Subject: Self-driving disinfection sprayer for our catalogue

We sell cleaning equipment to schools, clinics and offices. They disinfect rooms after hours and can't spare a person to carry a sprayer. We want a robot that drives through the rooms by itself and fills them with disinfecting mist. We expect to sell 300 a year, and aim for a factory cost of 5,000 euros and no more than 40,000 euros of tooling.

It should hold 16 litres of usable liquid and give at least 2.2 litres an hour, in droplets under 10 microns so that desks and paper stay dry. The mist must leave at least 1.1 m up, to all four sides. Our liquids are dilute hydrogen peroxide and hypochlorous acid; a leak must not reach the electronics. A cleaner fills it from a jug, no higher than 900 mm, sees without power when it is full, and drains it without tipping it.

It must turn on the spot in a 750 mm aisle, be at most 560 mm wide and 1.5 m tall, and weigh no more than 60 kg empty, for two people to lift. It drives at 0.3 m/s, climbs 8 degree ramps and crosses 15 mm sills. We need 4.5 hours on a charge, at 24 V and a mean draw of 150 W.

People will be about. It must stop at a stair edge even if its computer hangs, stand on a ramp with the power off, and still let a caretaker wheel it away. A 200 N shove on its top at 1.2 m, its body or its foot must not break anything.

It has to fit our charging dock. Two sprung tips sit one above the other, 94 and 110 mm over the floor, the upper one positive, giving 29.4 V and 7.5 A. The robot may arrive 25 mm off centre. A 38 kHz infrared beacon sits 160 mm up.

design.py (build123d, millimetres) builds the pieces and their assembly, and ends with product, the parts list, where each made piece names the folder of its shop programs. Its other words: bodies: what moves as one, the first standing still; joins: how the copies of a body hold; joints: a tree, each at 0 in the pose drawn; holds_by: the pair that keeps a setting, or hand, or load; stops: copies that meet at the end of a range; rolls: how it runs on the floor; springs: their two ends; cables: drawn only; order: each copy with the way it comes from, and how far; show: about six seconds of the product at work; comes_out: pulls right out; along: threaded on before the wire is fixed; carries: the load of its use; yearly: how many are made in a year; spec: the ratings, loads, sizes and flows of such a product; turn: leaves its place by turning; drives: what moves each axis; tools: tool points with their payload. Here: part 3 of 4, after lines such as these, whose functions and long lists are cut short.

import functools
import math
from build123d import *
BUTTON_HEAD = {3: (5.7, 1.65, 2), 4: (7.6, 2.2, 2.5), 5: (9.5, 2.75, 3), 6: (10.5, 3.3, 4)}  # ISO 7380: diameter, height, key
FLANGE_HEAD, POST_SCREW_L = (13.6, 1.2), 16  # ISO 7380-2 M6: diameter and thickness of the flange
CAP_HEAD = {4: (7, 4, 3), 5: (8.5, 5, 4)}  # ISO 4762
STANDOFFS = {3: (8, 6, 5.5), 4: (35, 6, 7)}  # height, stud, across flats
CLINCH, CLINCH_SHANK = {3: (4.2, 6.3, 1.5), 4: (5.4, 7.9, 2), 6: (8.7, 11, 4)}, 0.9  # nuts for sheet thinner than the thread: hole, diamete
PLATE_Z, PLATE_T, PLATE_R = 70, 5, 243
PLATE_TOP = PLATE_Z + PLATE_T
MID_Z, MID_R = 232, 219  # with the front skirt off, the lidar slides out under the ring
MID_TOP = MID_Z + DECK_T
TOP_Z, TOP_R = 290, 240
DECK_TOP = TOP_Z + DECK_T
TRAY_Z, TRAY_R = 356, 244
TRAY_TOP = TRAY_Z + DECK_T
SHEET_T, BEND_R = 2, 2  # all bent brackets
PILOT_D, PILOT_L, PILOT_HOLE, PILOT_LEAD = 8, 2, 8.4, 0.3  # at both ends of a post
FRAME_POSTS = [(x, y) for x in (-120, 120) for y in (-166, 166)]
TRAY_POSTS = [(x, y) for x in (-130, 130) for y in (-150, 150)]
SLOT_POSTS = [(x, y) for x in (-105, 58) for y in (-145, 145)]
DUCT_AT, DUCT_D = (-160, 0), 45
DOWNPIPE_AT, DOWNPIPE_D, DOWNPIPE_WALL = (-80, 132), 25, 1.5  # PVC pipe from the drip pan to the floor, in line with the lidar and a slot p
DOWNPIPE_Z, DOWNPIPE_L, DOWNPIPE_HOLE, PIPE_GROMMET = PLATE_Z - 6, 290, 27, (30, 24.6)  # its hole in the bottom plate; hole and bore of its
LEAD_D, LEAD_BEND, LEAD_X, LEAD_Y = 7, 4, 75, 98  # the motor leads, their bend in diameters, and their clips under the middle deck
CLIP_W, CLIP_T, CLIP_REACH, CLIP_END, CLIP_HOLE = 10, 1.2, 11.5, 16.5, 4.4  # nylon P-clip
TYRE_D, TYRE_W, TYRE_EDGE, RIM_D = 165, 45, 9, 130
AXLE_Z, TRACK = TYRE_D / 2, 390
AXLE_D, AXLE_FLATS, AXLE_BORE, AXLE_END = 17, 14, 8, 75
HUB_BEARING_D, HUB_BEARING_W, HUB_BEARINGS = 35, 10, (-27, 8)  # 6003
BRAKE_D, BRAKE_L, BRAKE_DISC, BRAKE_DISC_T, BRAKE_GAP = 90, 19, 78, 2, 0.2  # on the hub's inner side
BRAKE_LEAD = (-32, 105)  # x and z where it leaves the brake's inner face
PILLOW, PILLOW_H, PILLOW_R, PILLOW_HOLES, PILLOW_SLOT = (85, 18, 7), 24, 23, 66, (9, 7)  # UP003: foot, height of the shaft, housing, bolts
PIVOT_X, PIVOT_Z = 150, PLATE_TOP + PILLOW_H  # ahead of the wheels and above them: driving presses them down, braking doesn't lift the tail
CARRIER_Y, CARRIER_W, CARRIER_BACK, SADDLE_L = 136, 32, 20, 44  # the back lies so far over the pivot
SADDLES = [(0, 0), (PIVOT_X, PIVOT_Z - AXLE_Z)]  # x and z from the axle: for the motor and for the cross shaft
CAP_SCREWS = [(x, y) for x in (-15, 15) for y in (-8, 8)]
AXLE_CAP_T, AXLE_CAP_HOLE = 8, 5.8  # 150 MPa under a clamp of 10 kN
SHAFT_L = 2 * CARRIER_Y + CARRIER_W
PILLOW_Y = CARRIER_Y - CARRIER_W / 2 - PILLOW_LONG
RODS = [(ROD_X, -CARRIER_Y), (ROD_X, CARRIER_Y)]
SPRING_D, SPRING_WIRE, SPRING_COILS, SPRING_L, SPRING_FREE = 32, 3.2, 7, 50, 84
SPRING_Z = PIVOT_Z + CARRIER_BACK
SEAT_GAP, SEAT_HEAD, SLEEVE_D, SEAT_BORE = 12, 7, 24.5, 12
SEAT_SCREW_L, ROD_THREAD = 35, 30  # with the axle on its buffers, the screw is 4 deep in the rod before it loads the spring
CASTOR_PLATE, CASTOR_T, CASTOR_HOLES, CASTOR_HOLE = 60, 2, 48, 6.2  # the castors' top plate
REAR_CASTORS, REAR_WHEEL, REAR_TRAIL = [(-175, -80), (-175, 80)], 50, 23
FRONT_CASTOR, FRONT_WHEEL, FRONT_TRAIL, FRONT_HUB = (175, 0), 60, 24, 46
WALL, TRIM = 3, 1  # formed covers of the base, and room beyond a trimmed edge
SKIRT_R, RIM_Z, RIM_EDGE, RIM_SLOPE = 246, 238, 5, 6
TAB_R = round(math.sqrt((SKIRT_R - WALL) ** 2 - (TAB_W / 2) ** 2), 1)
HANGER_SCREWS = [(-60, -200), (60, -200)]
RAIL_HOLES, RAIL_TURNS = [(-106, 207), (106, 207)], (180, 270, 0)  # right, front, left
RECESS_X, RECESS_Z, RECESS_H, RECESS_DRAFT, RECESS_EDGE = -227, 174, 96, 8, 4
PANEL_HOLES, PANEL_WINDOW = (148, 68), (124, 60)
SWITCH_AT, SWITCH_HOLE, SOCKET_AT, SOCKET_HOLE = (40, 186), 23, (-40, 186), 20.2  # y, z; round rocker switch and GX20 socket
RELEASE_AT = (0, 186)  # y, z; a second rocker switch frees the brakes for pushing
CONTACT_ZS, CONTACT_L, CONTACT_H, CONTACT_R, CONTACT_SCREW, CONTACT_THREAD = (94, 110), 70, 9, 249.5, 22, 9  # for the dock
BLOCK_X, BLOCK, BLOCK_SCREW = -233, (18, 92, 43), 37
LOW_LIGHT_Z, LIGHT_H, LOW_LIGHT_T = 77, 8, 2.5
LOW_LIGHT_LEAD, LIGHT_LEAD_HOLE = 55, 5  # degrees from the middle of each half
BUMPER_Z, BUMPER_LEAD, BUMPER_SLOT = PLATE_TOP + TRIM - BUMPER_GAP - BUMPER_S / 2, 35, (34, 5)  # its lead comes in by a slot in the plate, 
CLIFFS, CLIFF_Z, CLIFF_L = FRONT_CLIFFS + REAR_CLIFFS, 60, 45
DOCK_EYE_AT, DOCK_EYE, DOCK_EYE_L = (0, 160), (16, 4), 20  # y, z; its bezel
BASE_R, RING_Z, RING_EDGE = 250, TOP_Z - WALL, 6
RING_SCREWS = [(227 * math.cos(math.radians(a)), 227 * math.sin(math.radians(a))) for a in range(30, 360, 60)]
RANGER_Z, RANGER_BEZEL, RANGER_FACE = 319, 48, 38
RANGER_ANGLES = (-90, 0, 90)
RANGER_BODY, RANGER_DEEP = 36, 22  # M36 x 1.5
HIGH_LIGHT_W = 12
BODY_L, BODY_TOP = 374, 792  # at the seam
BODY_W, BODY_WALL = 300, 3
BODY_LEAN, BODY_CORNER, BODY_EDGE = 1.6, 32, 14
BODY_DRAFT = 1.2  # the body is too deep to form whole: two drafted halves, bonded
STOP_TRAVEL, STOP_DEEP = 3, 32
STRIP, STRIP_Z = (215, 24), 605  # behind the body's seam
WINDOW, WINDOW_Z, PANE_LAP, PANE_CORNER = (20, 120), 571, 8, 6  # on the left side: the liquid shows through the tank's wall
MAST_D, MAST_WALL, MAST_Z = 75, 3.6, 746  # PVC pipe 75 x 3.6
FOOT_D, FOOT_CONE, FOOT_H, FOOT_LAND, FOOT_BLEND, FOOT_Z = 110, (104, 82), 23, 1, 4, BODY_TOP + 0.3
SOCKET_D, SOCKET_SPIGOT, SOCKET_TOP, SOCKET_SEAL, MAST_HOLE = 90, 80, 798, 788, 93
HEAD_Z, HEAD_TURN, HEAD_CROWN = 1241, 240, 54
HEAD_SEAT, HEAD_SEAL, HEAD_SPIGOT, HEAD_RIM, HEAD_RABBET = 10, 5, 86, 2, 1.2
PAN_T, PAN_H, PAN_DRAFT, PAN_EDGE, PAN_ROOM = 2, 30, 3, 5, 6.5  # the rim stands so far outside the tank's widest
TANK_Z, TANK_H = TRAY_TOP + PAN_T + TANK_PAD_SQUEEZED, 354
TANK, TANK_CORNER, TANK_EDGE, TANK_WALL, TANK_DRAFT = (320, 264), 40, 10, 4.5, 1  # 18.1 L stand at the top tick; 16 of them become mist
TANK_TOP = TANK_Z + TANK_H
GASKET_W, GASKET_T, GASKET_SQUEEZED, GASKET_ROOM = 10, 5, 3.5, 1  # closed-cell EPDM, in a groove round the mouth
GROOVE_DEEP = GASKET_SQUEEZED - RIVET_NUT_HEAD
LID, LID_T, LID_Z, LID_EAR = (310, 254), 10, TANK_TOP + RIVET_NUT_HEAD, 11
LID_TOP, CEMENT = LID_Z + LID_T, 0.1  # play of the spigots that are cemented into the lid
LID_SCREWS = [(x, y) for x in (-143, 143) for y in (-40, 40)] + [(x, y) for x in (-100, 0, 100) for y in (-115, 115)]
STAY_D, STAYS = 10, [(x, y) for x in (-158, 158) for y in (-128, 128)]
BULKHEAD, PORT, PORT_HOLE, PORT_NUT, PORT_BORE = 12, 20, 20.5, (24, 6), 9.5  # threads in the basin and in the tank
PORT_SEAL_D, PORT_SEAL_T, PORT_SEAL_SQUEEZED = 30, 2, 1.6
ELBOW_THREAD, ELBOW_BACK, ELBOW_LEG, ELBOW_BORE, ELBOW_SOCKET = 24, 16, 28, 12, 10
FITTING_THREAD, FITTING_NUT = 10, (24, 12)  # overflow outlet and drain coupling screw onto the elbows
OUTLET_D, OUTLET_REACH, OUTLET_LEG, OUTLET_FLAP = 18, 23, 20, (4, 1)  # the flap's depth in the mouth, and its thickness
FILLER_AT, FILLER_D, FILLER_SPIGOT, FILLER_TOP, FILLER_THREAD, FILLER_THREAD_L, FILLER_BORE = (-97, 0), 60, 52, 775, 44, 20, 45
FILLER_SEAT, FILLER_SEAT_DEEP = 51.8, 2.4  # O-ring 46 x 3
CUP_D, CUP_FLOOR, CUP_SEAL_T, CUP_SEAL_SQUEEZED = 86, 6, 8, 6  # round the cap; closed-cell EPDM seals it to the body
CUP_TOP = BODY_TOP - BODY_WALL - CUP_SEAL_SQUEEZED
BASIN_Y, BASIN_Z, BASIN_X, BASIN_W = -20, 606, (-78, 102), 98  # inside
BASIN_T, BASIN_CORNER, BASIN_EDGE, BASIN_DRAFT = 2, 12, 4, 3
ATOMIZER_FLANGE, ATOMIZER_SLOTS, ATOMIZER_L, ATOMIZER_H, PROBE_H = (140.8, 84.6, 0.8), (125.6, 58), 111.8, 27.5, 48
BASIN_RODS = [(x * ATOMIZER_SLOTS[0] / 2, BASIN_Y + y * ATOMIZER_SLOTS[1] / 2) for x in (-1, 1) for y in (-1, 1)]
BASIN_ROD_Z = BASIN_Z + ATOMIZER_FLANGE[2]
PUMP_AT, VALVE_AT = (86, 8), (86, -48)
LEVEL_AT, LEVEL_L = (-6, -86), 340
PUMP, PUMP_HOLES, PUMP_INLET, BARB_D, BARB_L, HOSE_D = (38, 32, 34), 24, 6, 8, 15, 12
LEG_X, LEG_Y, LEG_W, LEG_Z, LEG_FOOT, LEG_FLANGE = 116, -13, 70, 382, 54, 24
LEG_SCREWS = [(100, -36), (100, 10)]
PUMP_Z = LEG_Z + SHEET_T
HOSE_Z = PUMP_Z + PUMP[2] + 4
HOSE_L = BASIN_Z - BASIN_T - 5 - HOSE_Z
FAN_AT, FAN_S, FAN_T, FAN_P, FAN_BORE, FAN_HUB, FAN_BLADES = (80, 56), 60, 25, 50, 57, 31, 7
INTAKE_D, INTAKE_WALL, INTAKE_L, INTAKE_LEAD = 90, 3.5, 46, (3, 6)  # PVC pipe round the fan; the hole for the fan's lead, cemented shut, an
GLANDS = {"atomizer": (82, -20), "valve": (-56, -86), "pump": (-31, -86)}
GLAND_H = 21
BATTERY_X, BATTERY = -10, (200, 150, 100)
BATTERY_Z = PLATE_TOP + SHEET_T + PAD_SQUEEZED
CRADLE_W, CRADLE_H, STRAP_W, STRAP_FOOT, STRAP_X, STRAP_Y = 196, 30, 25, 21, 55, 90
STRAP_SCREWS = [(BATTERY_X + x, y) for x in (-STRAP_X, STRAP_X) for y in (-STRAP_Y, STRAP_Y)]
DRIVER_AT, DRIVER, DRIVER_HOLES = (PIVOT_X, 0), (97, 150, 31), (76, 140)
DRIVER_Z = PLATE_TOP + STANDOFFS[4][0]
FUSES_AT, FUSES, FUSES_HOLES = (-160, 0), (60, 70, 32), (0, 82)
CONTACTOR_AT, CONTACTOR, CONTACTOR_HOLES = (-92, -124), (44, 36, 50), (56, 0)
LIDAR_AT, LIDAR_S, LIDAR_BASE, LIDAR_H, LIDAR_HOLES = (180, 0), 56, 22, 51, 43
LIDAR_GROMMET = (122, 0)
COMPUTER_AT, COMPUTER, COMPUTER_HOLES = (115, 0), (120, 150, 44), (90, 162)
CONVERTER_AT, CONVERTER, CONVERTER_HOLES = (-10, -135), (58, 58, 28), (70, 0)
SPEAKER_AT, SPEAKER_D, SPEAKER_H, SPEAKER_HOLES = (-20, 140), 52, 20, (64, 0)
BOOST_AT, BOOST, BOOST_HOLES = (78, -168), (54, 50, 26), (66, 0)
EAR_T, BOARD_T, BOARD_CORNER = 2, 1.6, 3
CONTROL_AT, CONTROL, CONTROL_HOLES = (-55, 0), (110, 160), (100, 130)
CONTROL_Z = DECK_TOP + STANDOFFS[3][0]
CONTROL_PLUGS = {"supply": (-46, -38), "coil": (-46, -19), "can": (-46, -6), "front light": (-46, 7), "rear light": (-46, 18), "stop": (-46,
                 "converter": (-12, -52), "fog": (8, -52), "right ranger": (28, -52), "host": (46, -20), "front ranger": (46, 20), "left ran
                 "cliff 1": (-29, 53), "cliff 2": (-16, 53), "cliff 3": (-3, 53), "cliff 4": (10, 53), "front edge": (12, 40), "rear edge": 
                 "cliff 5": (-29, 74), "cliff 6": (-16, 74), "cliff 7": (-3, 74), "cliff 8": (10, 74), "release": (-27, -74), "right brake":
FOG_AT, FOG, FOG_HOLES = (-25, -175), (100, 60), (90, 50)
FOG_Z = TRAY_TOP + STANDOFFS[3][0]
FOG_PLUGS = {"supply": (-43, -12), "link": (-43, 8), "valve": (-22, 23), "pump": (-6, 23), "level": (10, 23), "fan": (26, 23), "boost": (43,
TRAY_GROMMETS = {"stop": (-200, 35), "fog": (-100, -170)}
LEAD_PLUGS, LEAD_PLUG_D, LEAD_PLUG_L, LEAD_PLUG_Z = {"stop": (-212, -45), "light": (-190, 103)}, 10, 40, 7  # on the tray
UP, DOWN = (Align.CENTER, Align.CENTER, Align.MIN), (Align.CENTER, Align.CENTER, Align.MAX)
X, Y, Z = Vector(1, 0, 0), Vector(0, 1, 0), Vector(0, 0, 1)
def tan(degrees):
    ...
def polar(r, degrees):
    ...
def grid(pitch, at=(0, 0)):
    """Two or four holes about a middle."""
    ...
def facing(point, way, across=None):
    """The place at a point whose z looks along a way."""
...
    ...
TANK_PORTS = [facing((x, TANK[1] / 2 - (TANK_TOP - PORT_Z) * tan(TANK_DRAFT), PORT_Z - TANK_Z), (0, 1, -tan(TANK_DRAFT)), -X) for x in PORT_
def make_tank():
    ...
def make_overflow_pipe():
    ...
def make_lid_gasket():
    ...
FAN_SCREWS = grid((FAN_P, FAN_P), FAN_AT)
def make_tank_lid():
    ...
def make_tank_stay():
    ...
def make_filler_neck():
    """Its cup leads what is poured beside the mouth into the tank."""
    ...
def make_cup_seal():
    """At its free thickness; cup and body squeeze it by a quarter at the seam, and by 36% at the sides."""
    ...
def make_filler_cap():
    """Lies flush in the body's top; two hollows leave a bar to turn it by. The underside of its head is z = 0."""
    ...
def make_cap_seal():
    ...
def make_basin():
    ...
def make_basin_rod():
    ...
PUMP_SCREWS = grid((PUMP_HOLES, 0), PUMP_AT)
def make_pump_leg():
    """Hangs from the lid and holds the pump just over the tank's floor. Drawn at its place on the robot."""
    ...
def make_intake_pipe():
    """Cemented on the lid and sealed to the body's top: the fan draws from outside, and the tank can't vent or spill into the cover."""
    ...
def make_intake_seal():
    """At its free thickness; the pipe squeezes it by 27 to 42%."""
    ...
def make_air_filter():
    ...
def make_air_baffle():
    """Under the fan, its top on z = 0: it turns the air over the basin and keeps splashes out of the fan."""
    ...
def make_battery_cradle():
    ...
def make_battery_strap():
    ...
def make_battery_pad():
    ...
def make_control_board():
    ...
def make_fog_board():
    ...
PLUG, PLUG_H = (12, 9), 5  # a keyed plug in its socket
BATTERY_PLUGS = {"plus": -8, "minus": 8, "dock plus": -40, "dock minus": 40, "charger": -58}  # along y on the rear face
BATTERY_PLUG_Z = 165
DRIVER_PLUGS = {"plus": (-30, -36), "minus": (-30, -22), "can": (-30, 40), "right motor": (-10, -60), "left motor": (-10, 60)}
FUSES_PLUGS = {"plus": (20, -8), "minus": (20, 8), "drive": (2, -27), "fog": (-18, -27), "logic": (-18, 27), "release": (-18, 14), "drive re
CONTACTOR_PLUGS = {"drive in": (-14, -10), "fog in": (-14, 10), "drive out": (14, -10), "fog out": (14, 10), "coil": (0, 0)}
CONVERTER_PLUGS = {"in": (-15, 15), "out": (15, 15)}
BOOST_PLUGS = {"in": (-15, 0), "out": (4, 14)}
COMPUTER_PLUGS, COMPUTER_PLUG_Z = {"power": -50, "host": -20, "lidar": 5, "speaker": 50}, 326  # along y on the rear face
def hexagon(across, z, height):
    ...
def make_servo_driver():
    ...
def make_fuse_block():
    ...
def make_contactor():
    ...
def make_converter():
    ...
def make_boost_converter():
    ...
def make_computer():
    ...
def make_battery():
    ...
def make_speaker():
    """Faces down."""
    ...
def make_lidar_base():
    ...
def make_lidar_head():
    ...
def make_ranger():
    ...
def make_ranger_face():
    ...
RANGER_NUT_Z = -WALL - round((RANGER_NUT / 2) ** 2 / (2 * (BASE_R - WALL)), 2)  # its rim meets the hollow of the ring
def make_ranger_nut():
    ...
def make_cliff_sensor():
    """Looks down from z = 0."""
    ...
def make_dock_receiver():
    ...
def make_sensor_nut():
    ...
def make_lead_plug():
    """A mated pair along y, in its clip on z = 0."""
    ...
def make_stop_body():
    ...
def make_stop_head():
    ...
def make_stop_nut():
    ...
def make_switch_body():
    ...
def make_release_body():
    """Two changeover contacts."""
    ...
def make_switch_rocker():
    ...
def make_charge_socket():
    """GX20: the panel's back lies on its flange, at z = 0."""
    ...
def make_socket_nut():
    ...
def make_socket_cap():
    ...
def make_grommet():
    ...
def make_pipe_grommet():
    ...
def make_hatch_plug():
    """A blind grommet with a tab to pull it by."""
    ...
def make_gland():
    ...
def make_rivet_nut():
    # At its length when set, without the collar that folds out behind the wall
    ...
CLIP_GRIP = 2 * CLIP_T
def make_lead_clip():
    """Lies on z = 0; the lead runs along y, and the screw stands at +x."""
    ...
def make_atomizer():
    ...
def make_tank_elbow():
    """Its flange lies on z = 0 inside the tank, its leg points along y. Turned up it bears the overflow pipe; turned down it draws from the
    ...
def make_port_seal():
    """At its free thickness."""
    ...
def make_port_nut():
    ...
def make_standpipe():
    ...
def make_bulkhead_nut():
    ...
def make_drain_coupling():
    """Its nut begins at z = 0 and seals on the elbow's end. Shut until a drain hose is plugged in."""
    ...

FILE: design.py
def make_overflow_outlet():
    """Its union nut begins at z = 0, and its mouth points along -y, down into the pan. A rubber flap lets liquid out and keeps the fog in."""
    deep, flap = OUTLET_FLAP
    with BuildPart() as outlet:
        add(hexagon(FITTING_NUT[0], 0, FITTING_NUT[1]))
        Cylinder(OUTLET_D / 2, OUTLET_REACH + OUTLET_D / 2 + 1, align=UP)
        with Locations(facing((0, 0, OUTLET_REACH), -Y)):
            Cylinder(OUTLET_D / 2 - 1, OUTLET_LEG, align=UP)
            Cylinder(ELBOW_BORE / 2, OUTLET_LEG - deep - flap, align=UP, mode=Mode.SUBTRACT)
        with Locations(facing((0, -OUTLET_LEG, OUTLET_REACH), -Y)):
            Cylinder(ELBOW_BORE / 2, deep, align=DOWN, mode=Mode.SUBTRACT)
        Cylinder(PORT / 2, FITTING_THREAD, align=UP, mode=Mode.SUBTRACT)
        Cylinder(PORT_BORE / 2, OUTLET_REACH, align=UP, mode=Mode.SUBTRACT)
    return outlet.part


VALVE_D, VALVE_L, PUMP_THREAD = 26, 46, 12


def make_return_valve():
    with BuildPart() as valve:
        Cylinder(BULKHEAD / 2, 7, align=UP)
        Box(20, 20, 16, align=DOWN)
        with Locations((0, 0, -16)):
            Cylinder(VALVE_D / 2, VALVE_L - 16, align=DOWN)  # potted coil
        with Locations((0, 0, -8)):
            Cylinder(2.75, 15, align=UP, mode=Mode.SUBTRACT)
            Cylinder(2.75, 10, rotation=(90, 0, 0), align=UP, mode=Mode.SUBTRACT)
    return valve.part


def make_pump():
    with BuildPart() as pump:
        Box(*PUMP, align=UP)
        fillet(pump.edges().filter_by(Axis.Z), 5)
        Cylinder(BARB_D / 2, PUMP[2] + 4 + BARB_L, align=UP)
        with Locations((0, 0, PUMP_INLET)):  # inlet and outlet
            Cylinder(2.75, 50, align=UP, mode=Mode.SUBTRACT)
            Cylinder(4, PUMP[1] / 2, rotation=(-90, 0, 0), align=UP, mode=Mode.SUBTRACT)
        with Locations(*grid((PUMP_HOLES, 0))):
            Cylinder(4 / 2, PUMP_THREAD, align=UP, mode=Mode.SUBTRACT)
    return pump.part


def make_riser_hose():
    return washer(HOSE_D, BARB_D, HOSE_L)


def make_hose_clip():
    with BuildPart() as clip:
        Cylinder(HOSE_D / 2 + 0.5, 6, align=UP)
        with Locations((-HOSE_D / 2 - 1, 0, 0)):
            Box(4, 5, 6, align=UP)  # the ear that is pinched
        Hole(HOSE_D / 2 - 0.2)
    return clip.part


def make_level_sensor():
    """Screwed into the lid from below, its flange on z = 0."""
    # The float slides on the stem, and is drawn on its lower stop
    with BuildPart() as sensor:
        add(turned([(0, -LEVEL_L), (6, -LEVEL_L), (6, 2 - LEVEL_L), (9.5, 2 - LEVEL_L), (9.5, 22 - LEVEL_L), (4, 22 - LEVEL_L), (4, 0), (6, 0), (6, LID_T), (3.5, LID_T), (3.5, GLAND_H), (0, GLAND_H)]))
        add(hexagon(16, -4, 4))
    return sensor.part


def make_fan_frame():
    with BuildPart() as frame:
        extrude(rounded(FAN_S, FAN_S, 4), amount=FAN_T)
        Hole(FAN_BORE / 2)
        Cylinder(FAN_HUB / 2, 3, align=UP)
        Cylinder(1.5, 15, align=UP)
        with PolarLocations((FAN_BORE + FAN_HUB) / 4, 3, -90):
            Box((FAN_BORE - FAN_HUB) / 2 + 2, 4, 3, align=UP)
        with GridLocations(FAN_P, FAN_P, 2, 2):
            Hole(4.3 / 2)
    return frame.part


def make_fan_rotor():
    low, high, tip = 3.4, FAN_T - 0.5, FAN_BORE / 2 - 1
    with BuildPart() as rotor:
        with PolarLocations(FAN_BORE / 3, FAN_BLADES):
            with Locations(Location((0, 0, (low + high) / 2), (55, 0, 0))):
                Box(FAN_BORE / 3, 21, 1)
        Cylinder(tip, high, align=UP, mode=Mode.INTERSECT)
        with Locations((0, 0, low)):
            Cylinder(FAN_HUB / 2, high - low, align=UP)
        Cylinder(1.53, 15, align=UP, mode=Mode.SUBTRACT)
    return rotor.part


# ================ Fasteners: the face that bears on the work is z = 0 ================

def shank(size, length):
    return [(0, -length), (0.4 * size, -length), (size / 2, 0.1 * size - length), (size / 2, 0)]


@functools.cache
def button_screw(size, length):
    d, h, key = BUTTON_HEAD[size]
    with BuildPart() as screw:
        add(turned([*shank(size, length), (d / 2, 0), (d / 2, 0.15 * h), (0.45 * d, 0.45 * h), (0.36 * d, 0.78 * h), (0.25 * d, h), (0, h)]))
        add(hexagon(key, 0.4 * h, h), mode=Mode.SUBTRACT)
    return screw.part


def make_post_screw():
    """The flange spans a post's pilot hole, or a pillow block's slot."""
    with BuildPart() as screw:
        add(button_screw(6, POST_SCREW_L))
        Cylinder(FLANGE_HEAD[0] / 2, FLANGE_HEAD[1], align=UP)
    return screw.part


@functools.cache
def cap_screw(size, length):
    d, h, key = CAP_HEAD[size]
    with BuildPart() as screw:
        add(turned([*shank(size, length), (d / 2, 0), (d / 2, 0.9 * h), (0.45 * d, h), (0, h)]))
        add(hexagon(key, 0.45 * h, h), mode=Mode.SUBTRACT)
    return screw.part


def make_panel_nut():
    with BuildPart() as nut:
        add(hexagon(7, 0, 3.2))
        Cylinder(3.3, 5, align=UP)  # holds the nylon ring
        Hole(4 / 2)
    return nut.part


def clinch_nut(size):
    hole, d, height = CLINCH[size]
    return turned([(size / 2, -CLINCH_SHANK), (hole / 2, -CLINCH_SHANK), (hole / 2, 0), (d / 2, 0), (d / 2, height), (size / 2, height)])


def standoff(size):
    height, stud, across = STANDOFFS[size]
    with BuildPart() as post:
        add(hexagon(across, 0, height))
        Cylinder(size / 2, stud, align=DOWN)
        with Locations((0, 0, height)):
            Cylinder(size / 2, 2 * size, align=DOWN, mode=Mode.SUBTRACT)
    return post.part


# ================ Places ================

def on(points, z):
    return [Pos(x, y, z) for x, y in points]


def under(points, z):
    return [facing((x, y, z), -Z) for x, y in points]


WHEELS = [facing((0, side * TRACK / 2, AXLE_Z), side * Y, -side * X) for side in (-1, 1)]
CARRIERS = on([(0, -CARRIER_Y), (0, CARRIER_Y)], AXLE_Z)
AXLE_CAPS = [place * Pos(x, 0, z - AXLE_FLATS / 2 - AXLE_CAP_T) for place in CARRIERS for x, z in SADDLES]
PILLOW_RINGS = [facing((PIVOT_X, side * PILLOW_Y, PIVOT_Z), side * Y, -side * X) for side in (-1, 1)]
CASTORS = on(REAR_CASTORS, PLATE_Z) + on([FRONT_CASTOR], PLATE_TOP)
CASTOR_AXLES = [(x - REAR_TRAIL, y, REAR_WHEEL / 2) for x, y in REAR_CASTORS] + [(FRONT_CASTOR[0] - FRONT_TRAIL, 0, FRONT_WHEEL / 2)]
RANGERS = [on_ring(angle, RANGER_Z) for angle in RANGER_ANGLES]
PORTS = [Pos(0, 0, TANK_Z) * place for place in TANK_PORTS]
ELBOWS = [place * Location((0, 0, -TANK_WALL - PORT_SEAL_SQUEEZED), (0, 0, turn)) for place, turn in zip(PORTS, (0, 180))]
OVERFLOW = ELBOWS[0] * facing((0, ELBOW_LEG - ELBOW_SOCKET, -ELBOW_BACK), Y)
OUTLETS = [place * Pos(0, 0, ELBOW_THREAD - FITTING_THREAD) for place in ELBOWS]
PANEL_FACE = RECESS_X - SHEET_T
SWITCH, SOCKET = facing((PANEL_FACE, *SWITCH_AT), -X, -Y), facing((RECESS_X, *SOCKET_AT), -X, -Y)
RELEASE, DOCK = facing((PANEL_FACE, *RELEASE_AT), -X, -Y), facing((PANEL_FACE, *DOCK_EYE_AT), -X, -Y)
STRIPS = [Rot(0, 0, angle) * facing((body_half_length(STRIP_Z) - BODY_WALL - STRIP[1] / 2 * tan(BODY_DRAFT), 0, STRIP_Z), (-1, 0, -tan(BODY_LEAN)), (-tan(BODY_LEAN), 0, 1)) for angle in (0, 180)]
HEAD = Location((0, 0, HEAD_Z), (0, 0, HEAD_TURN))
BASIN_UNDER = BASIN_Z - BASIN_T

HANGERS = [Location((0, 0, HANGER_Z), (0, 0, turn)) for turn in (0, 180)]

CLIPS = [facing((LEAD_X, side * LEAD_Y, MID_Z), -Z, side * Y) for side in (-1, 1)]
BRIDGE_CASTOR = grid((CASTOR_HOLES,) * 2, FRONT_CASTOR)

# All screws but the panel's have a nylon locking patch; the stainless ones are A4. On ABS they are tightened to 0.4 N m, on PVC and acetal to 0.7, on the axle caps to 2.5,
# on the posts to 6: 5 kN, or 56 MPa on the bare steel under a flange.
SCREWS = {  # standard, thread, length, finish, places
    "Post screw": ("ISO7380-2", 6, POST_SCREW_L, "stainless steel", under(FRAME_POSTS, PLATE_Z) + on(FRAME_POSTS, MID_TOP) + under(SLOT_POSTS, MID_Z) + on(SLOT_POSTS, DECK_TOP)
                   + under(TRAY_POSTS, TOP_Z) + on(TRAY_POSTS, TRAY_TOP) + on(PILLOW_SCREWS, PLATE_TOP + PILLOW[2])),
    "Castor screw": ("ISO7380", 6, 12, "zinc steel", under(CASTOR_SCREWS, PLATE_Z - CASTOR_T) + under(BRIDGE_CASTOR, PLATE_TOP - CASTOR_T)),
    "Foot screw": ("ISO7380", 5, 16, "stainless steel", under(RODS + BLOCK_SCREWS, PLATE_Z) + under(STAYS + BRACKET_SCREWS, TRAY_Z)),
    "Clamp screw": ("ISO4762", 5, 20, "blackened steel", [cap * place for cap in AXLE_CAPS for place in under(CAP_SCREWS, 0)]),
    "Strap screw": ("ISO7380", 5, 10, "zinc steel", on(STRAP_SCREWS, PLATE_TOP + 2 * SHEET_T) + on(BRIDGE_SCREWS + RAIL_SCREWS, PLATE_TOP + PLATE_T)),
    "Unit screw": ("ISO7380", 4, 8, "stainless steel", on(grid(DRIVER_HOLES, DRIVER_AT), DRIVER_Z + EAR_T) + on(grid(FUSES_HOLES, FUSES_AT) + grid(CONTACTOR_HOLES, CONTACTOR_AT), PLATE_TOP + EAR_T)
                   + on(DECK_SCREWS, DECK_TOP + EAR_T) + on(grid(BOOST_HOLES, BOOST_AT), TRAY_TOP + EAR_T) + under(CLIP_SCREWS, MID_Z - CLIP_GRIP) + skirt_screws("low")),
    "Cover screw": ("ISO7380", 4, 8, "blackened steel", on(BOTH_HANGERS, MID_TOP) + under(RING_SCREWS, RING_Z) + skirt_screws("top")),
    "Seam screw": ("ISO7380", 3, 8, "stainless steel", skirt_screws("seam")),
    "Panel screw": ("ISO7380", 4, 12, "blackened steel", [facing((PANEL_FACE, y, z), -X) for y, z in grid(PANEL_HOLES, (0, RECESS_Z))] + SHOULDER_SCREWS),
    "Contact screw": ("ISO4762", 4, 25, "stainless steel", [facing((BLOCK_X + BLOCK[0], y, z), X) for y, z in CONTACT_SCREWS]),
    "Lidar screw": ("ISO7380", 3, 8, "blackened steel", under(grid((LIDAR_HOLES,) * 2, LIDAR_AT), MID_Z)),
    "Board screw": ("ISO7380", 3, 6, "stainless steel", on(grid(CONTROL_HOLES, CONTROL_AT), CONTROL_Z + BOARD_T) + on(grid(FOG_HOLES, FOG_AT), FOG_Z + BOARD_T)),
    "Stay screw": ("ISO7380", 5, 20, "stainless steel", on(STAYS, LID_TOP)),
    "Seat screw": ("ISO7380", 5, SEAT_SCREW_L, "stainless steel", on(RODS, SPRING_Z + SPRING_L + SEAT_HEAD)),
    "Mast pin": ("ISO7380", 5, 10, "stainless steel", [Pos(0, 0, LID_Z) * MAST_PIN]),
    "Lid screw": ("ISO7380", 5, 25, "stainless steel", on(LID_SCREWS, LID_TOP)),
    "Rod screw": ("ISO7380", 4, 16, "stainless steel", on(BASIN_RODS + LEG_SCREWS, LID_TOP)),
    "Basin screw": ("ISO7380", 4, 12, "stainless steel", under(BASIN_RODS, BASIN_UNDER) + under(PUMP_SCREWS, LEG_Z)),
    "Fan screw": ("ISO4762", 4, 40, "stainless steel", on(FAN_SCREWS, LID_TOP + FAN_T)),
}

HANGER_NUTS = [(4, place) for place in under(HANGER_SCREWS, 0)] + [(size, on_skirt(angle, z - HANGER_Z, TAB_R - SHEET_T) * Rot(180, 0, 0)) for size, angle, z in HANGER_TABS]
CLINCHED = [  # thread, the piece that the nut is pressed into, place
    *[(6, "Bottom plate-1", place) for place in on(CASTOR_SCREWS, PLATE_TOP) + under(PILLOW_SCREWS, PLATE_Z)],
    *[(6, "Castor bridge-1", place) for place in on(BRIDGE_CASTOR, PLATE_TOP + PLATE_T)],
    *[(4, "Middle deck-1", place) for place in on(CLIP_SCREWS, MID_TOP)],
    *[(size, f"Skirt hanger-{k}", hanger * place) for k, hanger in enumerate(HANGERS, 1) for size, place in HANGER_NUTS],
    *[(4, "Top deck-1", place) for place in on(RING_SCREWS, DECK_TOP) + under(DECK_SCREWS, TOP_Z)],
    *[(4, "Module tray-1", place) for place in under(grid(BOOST_HOLES, BOOST_AT), TRAY_Z)],
    *[(4, "Pump leg-1", place) for place in under(LEG_SCREWS, LID_Z - SHEET_T)],
    *[(4, "Air baffle-1", place) for place in under(FAN_SCREWS, LID_Z - SHEET_T)],
]
CLINCH_COPIES = [(f"Clinch nut M{size}-{k}", host, place) for size in CLINCH for k, (_, host, place) in enumerate([nut for nut in CLINCHED if nut[0] == size], 1)]


def clinch_nuts(size):
    return copies(clinch_nut(size), [place for thread, _, place in CLINCHED if thread == size])


def screws(name):
    standard, size, length, _, places = SCREWS[name]
    return copies((cap_screw if standard == "ISO4762" else button_screw)(size, length), places)


def copies(piece, places):
    return [place * piece for place in places]


# ================ Cables ================

def run(d, finish, *corners, body="frame", bend=3.5):
    """A cable through these corners, each bent to so many diameters."""
    p = [Vector(c) for c in corners]
    ways = [(b - a).normalized() for a, b in zip(p, p[1:])]
    through = [(p[0], ways[0])]
    for corner, a, b in zip(p[1:], ways, ways[1:]):
        back = bend * d * tan(a.get_angle(b) / 2)
        through += [(corner - a * back, a), (corner + b * back, b)]
    through.append((p[-1], ways[-1]))
    kept = [through[0]] + [(at, way) for (at, way), (last, went) in zip(through[1:], through) if (at - last).dot(went) > 0.5]
    return {"d": d, "finish": finish, "through": [[body, list(at), list(way)] for at, way in kept]}


def plugs(at, z, table):
    return {name: Vector(at[0] + x, at[1] + y, z) for name, (x, y) in table.items()}


def level(point, z):
    x, y, *_ = point
    return Vector(x, y, z)


def hop(start, z, end, *by):
    """Corners from a plug up or down to a level, along it, and into another plug."""
    rise = [level(start, z)] if abs(Vector(start).Z - z) > 1 else []
    return [start, *rise, *[level(p, z) for p in by], level(end, z), end]


def harness():
    red, black, grey = "red plastic", "black plastic", "grey plastic"
    battery = {name: Vector(BATTERY_X - BATTERY[0] / 2 - PLUG_H, y, BATTERY_PLUG_Z) for name, y in BATTERY_PLUGS.items()}
    computer = {name: Vector(COMPUTER_AT[0] - COMPUTER[0] / 2 - PLUG_H, y, COMPUTER_PLUG_Z) for name, y in COMPUTER_PLUGS.items()}
    fuses = plugs(FUSES_AT, PLATE_TOP + FUSES[2] + PLUG_H, FUSES_PLUGS)
    contactor = plugs(CONTACTOR_AT, PLATE_TOP + CONTACTOR[2] + PLUG_H, CONTACTOR_PLUGS)
    driver = plugs(DRIVER_AT, DRIVER_Z + DRIVER[2] + PLUG_H, DRIVER_PLUGS)
    converter = plugs(CONVERTER_AT, DECK_TOP + CONVERTER[2] + PLUG_H, CONVERTER_PLUGS)
    boost = plugs(BOOST_AT, TRAY_TOP + BOOST[2] + PLUG_H, BOOST_PLUGS)
    control = plugs(CONTROL_AT, CONTROL_Z + BOARD_T, CONTROL_PLUGS)
    fog = plugs(FOG_AT, FOG_Z + BOARD_T, FOG_PLUGS)
    duct = plugs(DUCT_AT, MID_Z, {"logic": (4, -12), "logic return": FUSES_PLUGS["logic return"], "coil": (11, -6), "can": (12, 2), "front light": (9, 10), "rear light": (1, 13),
                                  "lidar": (0, 0), "fog": (-11, -7), "fog return": FUSES_PLUGS["fog return"], "cliff 1": (5, -6), "cliff 2": (-3, -6), "cliff 3": (5, 5), "cliff 4": (-1, 7),
                                  "front edge": (-6, 11), "rear edge": (-7, -1), "dock": (-10, 7), "cliff 5": (6, 0), "cliff 6": (-11, 11), "cliff 7": (-9, -12), "cliff 8": (0, -16),
                                  "right brake": (10, -12), "left brake": (6, 15), "release": (-15, -4)})
    tray = plugs(TRAY_GROMMETS["fog"], TRAY_Z, {"fog": (-3, -3), "fog return": (3, -3), "link": (0, 3.5)}) | plugs(TRAY_GROMMETS["stop"], TRAY_Z, {"stop": (0, -3), "light": (0, 3)})
    switch = [(SWITCH * Pos(0, y, -25)).position for y in (-3.5, 3.5)]
    socket, stop = (SOCKET * Pos(0, 0, -8.5)).position, STOP_SEAT - STOP_WAY * STOP_DEEP
    third_pin = (SOCKET * Pos(0, 5.5, -13.5)).position
    ranger = [[(place * Pos(0, 0, -RANGER_DEEP - k)).position for k in (0, 20)] for place in RANGERS]
    contact = [Vector(BLOCK_X + BLOCK[0] + CAP_HEAD[4][1], y, z) for y, z in (CONTACT_SCREWS[2], CONTACT_SCREWS[1])]
    light = [[(*polar(r, middle + LOW_LIGHT_LEAD), LOW_LIGHT_Z + LIGHT_H / 2) for r in (SKIRT_R, 222)] for middle in (0, 180)]
    edge = [[(*polar(r, middle + BUMPER_LEAD), BUMPER_Z) for r in (PLATE_R, 231)] for middle in (0, 180)]
    cliffs = [Vector(*at, CLIFF_Z + CLIFF_L) for at in CLIFFS]
    dock, release = (DOCK * Pos(0, 0, -DOCK_EYE_L)).position, [(RELEASE * Pos(x, 0, -25)).position for x in (-4.5, 4.5)]
    inline = {name: [Vector(x, y + end * LEAD_PLUG_L / 2, TRAY_TOP + LEAD_PLUG_Z) for end in (-1, 1)] for name, (x, y) in LEAD_PLUGS.items()}
    high_light = Vector(inline["light"][1].X, math.sqrt((BASE_R - HIGH_LIGHT_W) ** 2 - inline["light"][1].X ** 2), TRAY_TOP + LIGHT_H / 2)
    lidar, valve, fan = Vector(LIDAR_AT[0] - LIDAR_S / 2, 0, MID_TOP + 16), BASIN_UNDER - 30, LID_TOP + INTAKE_LEAD[1]
    loop, side = LID_TOP + GLAND_H + 16, -TANK[1] / 2 - 6  # over the lid, and down the tank's right side

    def drip_loop(x, end):
        """Hangs low over the drip pan before it rises to its plug."""
        low, high = TRAY_TOP + PAN_H + 5, TRAY_TOP + PAN_H + 41
        return [(x, side + 7, low), (x + 32, side + 1, low), (x + 32, side + 1, high), level(end, high), end]

    def from_tank(at, end):
        return [level(at, loop), (at[0], side, loop), *drip_loop(at[0], end)]

    def thin(name, lane, z, *start, by=(), d=3):
        """Passes beside the battery's way out at this height, climbs the duct, and comes to its plug by a lane of its own."""
        aside = (-120, math.copysign(62 + 3 * lane, control[name].Y))
        return run(d, grey, *start[:-1], *hop(start[-1], z, duct[name], *by)[:-1], *hop(duct[name], 318 + 3 * lane, control[name], aside)[1:])

    def under_panel(at):
        """From a cliff sensor under the skirt's recess to where its lead can rise."""
        return at, at + Z * 11, at + Z * 11 + X * 25

    def brake(name, lane, sign):
        """Leaves the brake behind the carrier, with slack for the suspension."""
        (x, z), face = BRAKE_LEAD, TRACK / 2 - TYRE_W / 2 - 1 - BRAKE_L
        lead = run(3, grey, (x, sign * face, z), (x, sign * CARRIER_Y, z), (x, sign * CARRIER_Y, z + 20), body="swing axle")
        rest = thin(f"{name} brake", lane, 188, (-48, sign * 108, 165), by=[(-122, sign * 96)])
        return {**lead, "through": lead["through"][:-1] + rest["through"]}

    def motor(name, sign):
        """Leaves the hollow axle and loops up to its clip, with slack for the suspension."""
        end, y, clip = TRACK / 2 - AXLE_END, sign * LEAD_Y, MID_Z - CLIP_T - LEAD_D / 2
        rise = sign * (end - LEAD_BEND * LEAD_D)
        lead = run(LEAD_D, black, (0, sign * (end + 8), AXLE_Z), (0, rise, AXLE_Z), (0, rise, AXLE_Z + 40), body="swing axle", bend=LEAD_BEND)
        rest = run(LEAD_D, black, (-30, y, 185), (-30, y, clip), (LEAD_X + 35, y, clip), level(driver[f"{name} motor"], 195), driver[f"{name} motor"])
        return {**lead, "through": lead["through"][:-1] + rest["through"]}

    return [
        run(5, red, battery["plus"], level(fuses["plus"], BATTERY_PLUG_Z), fuses["plus"]),
        run(5, black, battery["minus"], level(fuses["minus"], BATTERY_PLUG_Z), fuses["minus"]),
        run(3.5, red, contact[0], contact[0] + X * 14, level(contact[0] + X * 14, 140), battery["dock plus"] - X * 40 - Z * 18, battery["dock plus"] - X * 16, battery["dock plus"]),
        run(3.5, black, contact[1], contact[1] + X * 14, level(contact[1] + X * 14, 140), battery["dock minus"] - X * 40 - Z * 18, battery["dock minus"] - X * 16, battery["dock minus"]),
        run(5, black, socket, socket + X * 25, battery["charger"] - X * 25, battery["charger"]),
        run(5, red, *hop(fuses["drive"], 152, contactor["drive in"], (-140, -105))),
        run(3.5, red, *hop(fuses["fog"], 144, contactor["fog in"])),
        run(5, red, *hop(contactor["drive out"], 208, driver["plus"], (-50, -90), (80, -90))),
        run(5, black, *hop(fuses["drive return"], 208, driver["minus"], (-125, 90), (80, 90))),
        motor("right", -1),
        motor("left", 1),
        run(3, red, fuses["logic"], level(fuses["logic"], 135), level(switch[0] + X * 20, 160), switch[0] + X * 20, switch[0]),
        run(3, red, switch[1], switch[1] + X * 20, level(duct["logic"], switch[1].Z), *hop(duct["logic"], 328, control["supply"] + Y * 2)[1:]),
        run(3, black, *hop(fuses["logic return"], 324, control["supply"] - Y * 2)),
        run(3, red, *hop(contactor["fog out"], 214, duct["fog"])[:-1], *hop(duct["fog"], 340, tray["fog"])[1:-1], *hop(tray["fog"], 394, fog["supply"] - Y * 2)[1:]),
        run(3, black, *hop(fuses["fog return"], 335, tray["fog return"])[:-1], *hop(tray["fog return"], 390, fog["supply"] + Y * 2)[1:]),
        run(4, grey, *hop(contactor["coil"], 205, duct["coil"], (-130, -85))[:-1], *hop(duct["coil"], 328, control["coil"])[1:]),
        run(4, grey, *hop(driver["can"], 218, duct["can"], (85, 84), (-118, 84))[:-1], *hop(duct["can"], 328, control["can"])[1:]),
        run(4, black, lidar, level(LIDAR_GROMMET, lidar.Z), level(LIDAR_GROMMET, 222), level(duct["lidar"], 222), level(duct["lidar"], 345), level(computer["lidar"] - X * 60, 345), computer["lidar"] - X * 20, computer["lidar"]),
        run(4, grey, *light[0], level(light[0][1], 214), (90, 182, 214), (70, 112, 214), (-100, 112, 214), level(duct["front light"], 214), *hop(duct["front light"], 326, control["front light"])[1:]),
        run(4, grey, *light[1], level(light[1][1], 100), (-165, -120, 190), (-190, 0, 205), level(duct["rear light"], 205), *hop(duct["rear light"], 330, control["rear light"])[1:]),
        thin("cliff 1", 0, 200, cliffs[0], by=[(150, -106), (-120, -106)]),
        thin("cliff 2", 1, 196, cliffs[1], by=[(170, -106), (-128, -106)]),
        thin("cliff 3", 2, 196, cliffs[2], by=[(170, 106), (-112, 106)]),
        thin("cliff 4", 3, 200, cliffs[3], by=[(150, 106), (-120, 106)]),
        thin("front edge", 4, 204, *edge[0], by=[(140, 106), (-128, 106)]),
        thin("rear edge", 5, 192, *edge[1]),
        thin("dock", 6, dock.Z, dock),
        thin("cliff 5", 7, 180, cliffs[4]),
        thin("cliff 6", 8, 172, *under_panel(cliffs[5])),
        thin("cliff 7", 9, 172, *under_panel(cliffs[6])),
        thin("cliff 8", 10, 180, cliffs[7]),
        brake("right", 1, -1),
        brake("left", 2, 1),
        run(3, red, fuses["release"], level(fuses["release"], release[0].Z), release[0]),
        run(3, red, third_pin, third_pin + X * 23.5, release[0] + X * 14 + Z * 5, release[0] + Z * 5),
        thin("release", 4, release[1].Z, release[1], d=4),
        run(4, grey, high_light, inline["light"][1]),
        run(4, grey, inline["light"][0], inline["light"][0] - Y * 11, level(tray["light"], 395), *hop(tray["light"], 330, control["high light"])[1:]),
        run(4, "yellow plastic", stop, stop - STOP_WAY * 18, (-180, -95, 385), inline["stop"][0] - Y * 30, inline["stop"][0]),  # lets the cover rise 100
        run(4, "yellow plastic", inline["stop"][1], inline["stop"][1] + Y * 17, level(tray["stop"], 392), *hop(tray["stop"], 334, control["stop"])[1:]),
        run(3, grey, *ranger[0], (38, -185, RANGER_Z), (38, -85, RANGER_Z + 8), level(control["right ranger"], RANGER_Z + 8), control["right ranger"]),
        run(3, grey, *ranger[1], (195, 100, RANGER_Z), (25, 100, RANGER_Z + 16), level(control["front ranger"], RANGER_Z + 16), control["front ranger"]),
        run(3, grey, *ranger[2], (-50, 175, RANGER_Z + 10), level(control["left ranger"], RANGER_Z + 10), control["left ranger"]),
        run(4, black, *hop(control["converter"], 344, converter["in"])),
        run(4, black, converter["out"], level(converter["out"], 344), level(computer["power"] - X * 35 - Y * 25, 344), computer["power"] - X * 22, computer["power"]),
        run(4, "blue plastic", control["host"], level(control["host"], COMPUTER_PLUG_Z), computer["host"]),
        run(3, black, level(SPEAKER_AT, DECK_TOP + SPEAKER_H), level(SPEAKER_AT, COMPUTER_PLUG_Z), computer["speaker"] - X * 20, computer["speaker"]),
        run(4, grey, *hop(control["fog"], 334, tray["link"])[:-1], *hop(tray["link"], 398, fog["link"])[1:]),
        run(4, black, *hop(fog["boost"], 406, boost["in"])),
        run(4, black, (ATOMIZER_L / 2 + 11, BASIN_Y, BASIN_Z + 13), level(GLANDS["atomizer"], BASIN_Z + 13), *from_tank(GLANDS["atomizer"], boost["out"])),
        run(4, black, (VALVE_AT[0] - VALVE_D / 2, VALVE_AT[1], valve), (40, VALVE_AT[1], valve), level(GLANDS["valve"], valve), *from_tank(GLANDS["valve"], fog["valve"])),
        run(4, black, (PUMP_AT[0] - PUMP[0] / 2, PUMP_AT[1], PUMP_Z + 23), (35, PUMP_AT[1], PUMP_Z + 23), level(GLANDS["pump"], 480), *from_tank(GLANDS["pump"], fog["pump"])),
        run(4, black, level(LEVEL_AT, LID_Z + GLAND_H), *from_tank(LEVEL_AT, fog["level"])),
        run(2.5, black, (FAN_AT[0], FAN_AT[1] - FAN_S / 2, fan), (FAN_AT[0], 2, fan), (55, -15, fan + 4), (38, -95, fan + 4), (38, side, fan + 4), *drip_loop(38, fog["fan"])),
    ]


# ================ Words for the product ================

def named(piece, first=1, last=None):
    return [f"{piece}-{k}" for k in range(first, (last or first) + 1)]


def each(k, *pieces):
    return [f"{piece}-{k}" for piece in pieces]


def put(names, way=None, travel=40):
    step = {"put": [names] if isinstance(names, str) else names}
    return step if way is None else {**step, "from": list(Vector(way)), "travel": travel}


def along_axes(places, travel):
    """Steps for copies that come each along its own axis; those that lie alike share a step."""
    steps = {}
    for name, place in places.items():
        steps.setdefault(tuple(round(v, 4) for v in place.z_axis.direction), []).append(name)
    return [put(names, way, travel) for way, names in steps.items()]


def drive_in(name, first, last, room=2):
    _, _, length, _, places = SCREWS[name]
    return along_axes({f"{name}-{k}": places[k - 1] for k in range(first, last + 1)}, length + room)


def with_nuts(piece):
    """A piece of sheet, and its clinch nuts pressed in."""
    return [put(piece), *along_axes({name: place for name, host, place in CLINCH_COPIES if host == piece}, 8)]


def group(name, *steps):
    return {"group": name, "steps": list(steps)}


def made(name, material, finish, **more):
    return {name: {"folder": name.lower().replace(" ", "_"), "material": material, "finish": finish, **more}}


def bought(name, what, material, finish, grams, *threads, **more):
    return {name: {"bought": what, "material": material, "finish": finish, "grams": grams, **({"threads": list(threads)} if threads else {}), **more}}


def thread(male, d, pitch, start, end, at=(0, 0)):
    return {"male": male, "d": d, "pitch": pitch, "from": [*at, start], "to": [*at, end]}


def hinge(name, parent, at, axis, **more):
    return {"name": name, "type": "hinge", "on": parent, "moves": name, "at": list(at), "axis": list(axis), **more}


def capped(k):
    return [put(f"Axle cap-{k}", -Z), *drive_in("Clamp screw", 4 * k - 3, 4 * k)]


def drive_steps(k, way):
    """On the cross shaft: pillow block and carrier, and in the carrier its motor."""
    return [put(each(k, "Pillow block", "Pillow block ring"), way, 70), put(f"Wheel carrier-{k}", Z), *capped(2 * k),
            put(each(k, "Hub stator", "Hub brake", "Hub rotor", "Hub cover", "Tyre") + named("Hub bearing", 2 * k - 1, 2 * k), -Z), *capped(2 * k - 1)]


def port_steps(k, fitting):
    way = PORTS[k - 1].z_axis.direction
    return [group(f"port {k}", put(f"Tank elbow-{k}"), put(f"Port seal-{k}", way)), put(f"@port {k}", -way, 60), put(f"Port nut-{k}", way), put(fitting, way)]


if __name__ == "__main__":
    assembly = Compound(children=[
        Pos(0, 0, PLATE_Z) * make_bottom_plate(),  # Bottom plate-1
        Pos(*FRONT_CASTOR, PLATE_TOP) * make_castor_bridge(),  # Castor bridge-1
        Pos(0, 0, MID_Z) * make_middle_deck(),  # Middle deck-1
        Pos(0, 0, TOP_Z) * make_top_deck(),  # Top deck-1
        Pos(0, 0, TRAY_Z) * make_module_tray(),  # Module tray-1
        *copies(make_frame_post(), on(FRAME_POSTS, PLATE_TOP - PILOT_L)),  # Frame post
        *copies(make_slot_post(), on(SLOT_POSTS, MID_TOP - PILOT_L)),  # Slot post
        *copies(make_tray_post(), on(TRAY_POSTS, DECK_TOP - PILOT_L)),  # Tray post
        *copies(make_shoulder_bracket(), BRACKETS),  # Shoulder bracket
        Pos(*DUCT_AT, MID_Z) * make_cable_duct(),  # Cable duct-1
        *copies(make_guide_rod(), on(RODS, PLATE_TOP)),  # Guide rod
        *copies(make_droop_buffer(), on(RODS, PLATE_TOP)),  # Droop buffer
        *copies(make_spring(), on(RODS, SPRING_Z)),  # Spring
        *copies(make_spring_seat(), on(RODS, SPRING_Z + SEAT_GAP)),  # Spring seat
        *copies(make_wheel_carrier(), CARRIERS),  # Wheel carrier
        *copies(make_axle_cap(), AXLE_CAPS),  # Axle cap
        facing((PIVOT_X, -SHAFT_L / 2, PIVOT_Z), Y, X) * make_cross_shaft(),  # Cross shaft-1
        *copies(make_pillow_block(), on(grid((0, 2 * PILLOW_Y), (PIVOT_X, 0)), PLATE_TOP)),  # Pillow block
        *copies(make_pillow_ring(), PILLOW_RINGS),  # Pillow block ring
        *copies(make_hub_stator(), WHEELS),  # Hub stator
        *copies(make_hub_brake(), WHEELS),  # Hub brake
        *copies(make_hub_rotor(), WHEELS),  # Hub rotor
        *copies(make_hub_cover(), WHEELS),  # Hub cover
        *copies(make_hub_bearing(), [place * Pos(0, 0, z) for place in WHEELS for z in HUB_BEARINGS]),  # Hub bearing
        *copies(make_tyre(), WHEELS),  # Tyre
        *copies(make_castor_plate(), CASTORS[:2]),  # Rear castor plate
        *copies(make_rear_fork(), CASTORS[:2]),  # Rear castor fork
        *copies(make_rear_wheel(), [facing(at, Y) for at in CASTOR_AXLES[:2]]),  # Rear castor wheel
        CASTORS[2] * make_castor_plate(),  # Front castor plate-1
        CASTORS[2] * make_front_fork(),  # Front castor fork-1
        facing(CASTOR_AXLES[2], Y) * make_front_hub(),  # Front castor hub-1
        facing(CASTOR_AXLES[2], Y) * make_front_tread(),  # Front castor tread-1
        Pos(BATTERY_X, 0, PLATE_TOP) * make_battery_cradle(),  # Battery cradle-1
        Pos(BATTERY_X, 0, PLATE_TOP + SHEET_T) * make_battery_pad(),  # Battery pad-1
        Pos(BATTERY_X, 0, BATTERY_Z) * make_battery(),  # Battery-1
        *copies(make_battery_strap(), on(grid((2 * STRAP_X, 0), (BATTERY_X, 0)), PLATE_TOP + SHEET_T)),  # Battery strap
        *copies(standoff(4), on(grid(DRIVER_HOLES, DRIVER_AT), PLATE_TOP)),  # Driver standoff
        Pos(*DRIVER_AT, DRIVER_Z) * make_servo_driver(),  # Servo driver-1
        Pos(*FUSES_AT, PLATE_TOP) * make_fuse_block(),  # Fuse block-1
        Pos(*CONTACTOR_AT, PLATE_TOP) * make_contactor(),  # Contactor-1
        Pos(BLOCK_X + BLOCK[0] / 2, 0, PLATE_TOP) * make_contact_block(),  # Contact block-1
        *copies(make_charge_contact(), [Pos(BLOCK_X, 0, z) for z in CONTACT_ZS]),  # Charge contact
        *copies(make_lead_clip(), CLIPS),  # Lead clip
        *copies(make_skirt_hanger(), HANGERS),  # Skirt hanger
        *copies(make_skirt_rail(), [Location((0, 0, PLATE_TOP), (0, 0, turn)) for turn in RAIL_TURNS]),  # Skirt rail
        *copies(make_safety_edge(), [Location((0, 0, BUMPER_Z), (0, 0, turn)) for turn in (0, 180)]),  # Safety edge
        *copies(make_cliff_sensor(), on(CLIFFS, CLIFF_Z)),  # Cliff sensor
        DOCK * make_dock_receiver(),  # Dock receiver-1
        *copies(make_sensor_nut(), on(CLIFFS, PLATE_TOP) + under(CLIFFS, PLATE_Z) + [DOCK * facing((0, 0, -SHEET_T), -Z)]),  # Sensor nut
        Location() * make_front_skirt(),  # Front skirt-1
        Location() * make_rear_skirt(),  # Rear skirt-1
        *copies(make_low_light(), [Location((0, 0, LOW_LIGHT_Z), (0, 0, turn)) for turn in (0, 180)]),  # Low light strip
        facing((RECESS_X, 0, RECESS_Z), -X, -Y) * make_service_panel(),  # Service panel-1
        *copies(make_panel_nut(), [facing((RECESS_X + WALL, y, z), X) for y, z in grid(PANEL_HOLES, (0, RECESS_Z))]),  # Panel nut
        SWITCH * make_switch_body(),  # Power switch-1
        SWITCH * make_switch_rocker(),  # Power switch rocker-1
        RELEASE * make_release_body(),  # Release switch-1
        RELEASE * make_switch_rocker(),  # Release switch rocker-1
        SOCKET * make_charge_socket(),  # Charge socket-1
        SOCKET * Pos(0, 0, SHEET_T) * make_socket_nut(),  # Charge socket nut-1
        SOCKET * Pos(0, 0, SHEET_T + 2) * make_socket_cap(),  # Socket cap-1

        Pos(*LIDAR_AT, MID_TOP) * make_lidar_base(),  # Lidar base-1
        Pos(*LIDAR_AT, MID_TOP + LIDAR_BASE) * make_lidar_head(),  # Lidar head-1
        *copies(make_grommet(), on([LIDAR_GROMMET], MID_TOP) + on(TRAY_GROMMETS.values(), TRAY_TOP)),  # Grommet
        *copies(make_pipe_grommet(), [Pos(*DOWNPIPE_AT, z) for z in (MID_TOP, DECK_TOP)]),  # Pipe grommet
        Pos(*DOWNPIPE_AT, DOWNPIPE_Z) * make_downpipe(),  # Downpipe-1
        Location() * make_ring(),  # Ring-1
        *copies(make_ranger(), RANGERS),  # Ultrasonic sensor
        *copies(make_ranger_face(), RANGERS),  # Ultrasonic sensor screen
        *copies(make_ranger_nut(), [place * facing((0, 0, RANGER_NUT_Z), -Z) for place in RANGERS]),  # Ultrasonic sensor nut
        Pos(*COMPUTER_AT, DECK_TOP) * make_computer(),  # Computer-1
        Pos(*CONVERTER_AT, DECK_TOP) * make_converter(),  # Converter-1
        Pos(*SPEAKER_AT, DECK_TOP) * make_speaker(),  # Speaker-1
        *copies(standoff(3), on(grid(CONTROL_HOLES, CONTROL_AT), DECK_TOP) + on(grid(FOG_HOLES, FOG_AT), TRAY_TOP)),  # Board standoff
        Pos(*CONTROL_AT, CONTROL_Z) * make_control_board(),  # Control board-1
        Pos(*FOG_AT, FOG_Z) * make_fog_board(),  # Fog board-1
        Pos(*BOOST_AT, TRAY_TOP) * make_boost_converter(),  # Boost converter-1
        Pos(0, 0, TRAY_TOP) * make_high_light(),  # High light strip-1
        Pos(0, 0, TRAY_TOP + LIGHT_H) * make_cuff_seal(),  # Cuff seal-1
        *copies(make_lead_plug(), on(LEAD_PLUGS.values(), TRAY_TOP)),  # Lead plug
        Pos(0, 0, TRAY_TOP) * make_drip_pan(),  # Drip pan-1
        Pos(*DOWNPIPE_AT, TRAY_TOP) * make_scupper(),  # Scupper-1
        OUTLETS[0] * make_overflow_outlet(),  # Overflow outlet-1
        OUTLETS[1] * make_drain_coupling(),  # Drain coupling-1
        Pos(0, 0, TRAY_TOP + PAN_T) * make_tank_pad(),  # Tank pad-1
        Pos(0, 0, TANK_Z) * make_tank(),  # Tank-1
        *copies(make_tank_stay(), on(STAYS, TRAY_TOP)),  # Tank stay
        *copies(make_rivet_nut(), on(LID_SCREWS, TANK_TOP)),  # Rivet nut
        *copies(make_tank_elbow(), ELBOWS),  # Tank elbow
        *copies(make_port_seal(), [place * Pos(0, 0, (PORT_SEAL_SQUEEZED - PORT_SEAL_T) / 2) for place in ELBOWS]),  # Port seal
        *copies(make_port_nut(), PORTS),  # Port nut
        OVERFLOW * make_overflow_pipe(),  # Overflow pipe-1
        Pos(0, 0, LID_Z + GROOVE_DEEP - GASKET_T) * make_lid_gasket(),  # Lid gasket-1
        Pos(0, 0, LID_Z) * make_tank_lid(),  # Tank lid-1
        Pos(0, 0, LID_Z) * make_mast_socket(),  # Mast socket-1
        Pos(*FILLER_AT, LID_Z) * make_filler_neck(),  # Filler neck-1
        Pos(*FILLER_AT, CUP_TOP - (CUP_SEAL_T - CUP_SEAL_SQUEEZED) / 2) * make_cup_seal(),  # Cup seal-1
        Pos(*FILLER_AT, FILLER_TOP) * make_filler_cap(),  # Filler cap-1
        Pos(*FILLER_AT, FILLER_TOP - FILLER_SEAT_DEEP / 2) * make_cap_seal(),  # Cap seal-1
        *copies(make_gland(), on(GLANDS.values(), LID_TOP)),  # Cable gland
        *copies(make_basin_rod(), on(BASIN_RODS, BASIN_ROD_Z)),  # Basin rod
        Pos(0, 0, BASIN_Z) * make_basin(),  # Basin-1
        Pos(0, BASIN_Y, BASIN_Z) * make_atomizer(),  # Atomizer-1
        Pos(*PUMP_AT, BASIN_UNDER) * make_standpipe(),  # Standpipe-1
        Pos(*VALVE_AT, BASIN_UNDER) * make_return_valve(),  # Return valve-1
        *copies(make_bulkhead_nut(), on([PUMP_AT, VALVE_AT], BASIN_Z)),  # Bulkhead nut
        Location() * make_pump_leg(),  # Pump leg-1
        Pos(*PUMP_AT, PUMP_Z) * make_pump(),  # Pump-1
        Pos(*PUMP_AT, HOSE_Z) * make_riser_hose(),  # Riser hose-1
        *copies(make_hose_clip(), [Pos(*PUMP_AT, HOSE_Z + z) for z in (3, HOSE_L - 9)]),  # Hose clip
        Pos(*LEVEL_AT, LID_Z) * make_level_sensor(),  # Level sensor-1
        Pos(*FAN_AT, LID_TOP) * make_fan_frame(),  # Fan frame-1
        Pos(*FAN_AT, LID_TOP) * make_fan_rotor(),  # Fan rotor-1
        Pos(*FAN_AT, LID_Z) * make_air_baffle(),  # Air baffle-1
        Pos(*FAN_AT, LID_TOP) * make_intake_pipe(),  # Intake pipe-1
        Pos(*FAN_AT, LID_TOP + FAN_T + CAP_HEAD[4][1]) * make_air_filter(),  # Air filter-1
        facing((*FAN_AT, BODY_TOP - BODY_WALL - FAN_AT[1] * tan(BODY_DRAFT)), (0, -tan(BODY_DRAFT), -1)) * make_intake_seal(),  # Intake seal-1
        Location() * make_shoulder(),  # Shoulder-1
        HATCH_PLACE * make_hatch_plug(),  # Hatch plug-1
        Location() * make_right_body(),  # Right body shell-1
        Location() * make_left_body(),  # Left body shell-1
        facing((0, BODY_W / 2 - BODY_WALL - SHEET_T, WINDOW_Z), Y, -X) * make_level_pane(),  # Level pane-1
        *copies(make_seam_strip(), STRIPS),  # Seam strip
        Location() * make_air_grille(),  # Air grille-1
        STOP_PLACE * make_stop_body(),  # Stop button body-1
        STOP_PLACE * make_stop_head(),  # Stop button head-1
        STOP_PLACE * facing((0, 0, -WALL), -Z) * make_stop_nut(),  # Stop button nut-1
        Location((0, 0, MAST_Z), (0, 0, BAYONET_TURN)) * make_mast(),  # Mast-1
        Pos(0, 0, FOOT_Z) * make_mast_foot(),  # Mast foot-1
        *copies(make_mast_seal(), [Pos(0, 0, SOCKET_SEAL), Pos(0, 0, HEAD_Z + HEAD_SEAL)]),  # Mast seal
        HEAD * make_head_collar(),  # Head collar-1
        HEAD * make_fog_head(),  # Fog head-1
        HEAD * make_head_lid(),  # Head lid-1
        *clinch_nuts(3),  # Clinch nut M3
        *clinch_nuts(4),  # Clinch nut M4
        *clinch_nuts(6),  # Clinch nut M6
        *copies(make_post_screw(), SCREWS["Post screw"][-1]),  # Post screw
        *screws("Castor screw"),  # Castor screw
        *screws("Foot screw"),  # Foot screw
        *screws("Seat screw"),  # Seat screw
        *screws("Clamp screw"),  # Clamp screw
        *screws("Strap screw"),  # Strap screw
        *screws("Unit screw"),  # Unit screw
        *screws("Cover screw"),  # Cover screw
        *screws("Seam screw"),  # Seam screw
        *screws("Panel screw"),  # Panel screw
        *screws("Contact screw"),  # Contact screw
        *screws("Lidar screw"),  # Lidar screw
        *screws("Board screw"),  # Board screw
        *screws("Stay screw"),  # Stay screw
        *screws("Lid screw"),  # Lid screw
        *screws("Rod screw"),  # Rod screw
        *screws("Basin screw"),  # Basin screw
        *screws("Fan screw"),  # Fan screw
        *screws("Mast pin"),  # Mast pin
    ])

STEEL, TURNING_STEEL, ALUMINIUM, WET_STEEL = "mild steel S235", "free-cutting steel 11SMnPb30", "aluminium 6061-T6", "stainless steel 316"
WHITE, BLACK, GREY = "#f4f5f8 plastic", "black plastic", "grey plastic"
MOTOR = "6.5 inch brushless servo hub motor 24 V 6 A, 6 N m, 18 N m peak, 160 rpm, 4096 encoder, thermistor, IP65, with spring-applied brake 6 N m on its own lead, coil for 20 to 30 V, 8 W"
PILLOW_BLOCK = "pillow block UP003 (KP003), zinc alloy, self-aligning sealed ball bearing with grub screws, shaft 17, 24 high, bolts 66 apart"
REAR_CASTOR = "swivel castor, top plate 60 x 60, 50 x 20 non-marking rubber, 70 high, 40 kg"
LOW_CASTOR = "low swivel castor, top plate 60 x 60, 60 x 20 polyurethane, 75 high, 50 kg"
LIDAR = "2D lidar 360 degrees, 40 m, 10 Hz motor, 5 V 2 W"
RANGER = "ultrasonic range sensor M36, 5 V"
STOP = "low emergency stop button 16 mm, 30 mm head, twist release, 2 NC"
ROCKER = "round rocker switch, hole 23, on-off, 16 A 250 V"
CHANGEOVER = "round rocker switch, hole 23, on-on, two poles, 6 A, IP65"
GX20 = "GX20 charging socket with nut, 3 pins, 60 V, 10 A"
FAN = "axial fan 60 x 60 x 25 with brushless motor, 12 V 2 W, 38 m3/h, coated against moisture"
SIDES = {1: "right", 2: "left"}
SWINGING = ("Wheel carrier", "Pillow block ring", "Hub stator", "Hub brake")
CASTOR_NAMES = ["right castor", "left castor", "front castor"]

product = {
    "name": "Autonomous spray disinfection robot",
    "yearly": 300,
    "pieces": {
        **made("Bottom plate", STEEL, "black paint"),
        **made("Castor bridge", STEEL, "black paint"),
        **made("Middle deck", STEEL, "black paint"),
        **made("Top deck", STEEL, "black paint"),
        **made("Module tray", "stainless steel 304", "stainless steel"),
        **made("Frame post", TURNING_STEEL, "zinc steel"),
        **made("Slot post", TURNING_STEEL, "black paint"),
        **made("Tray post", TURNING_STEEL, "zinc steel"),
        **made("Shoulder bracket", ALUMINIUM, "aluminium"),
        **made("Cable duct", ALUMINIUM, "black paint"),
        **made("Guide rod", TURNING_STEEL, "zinc steel"),
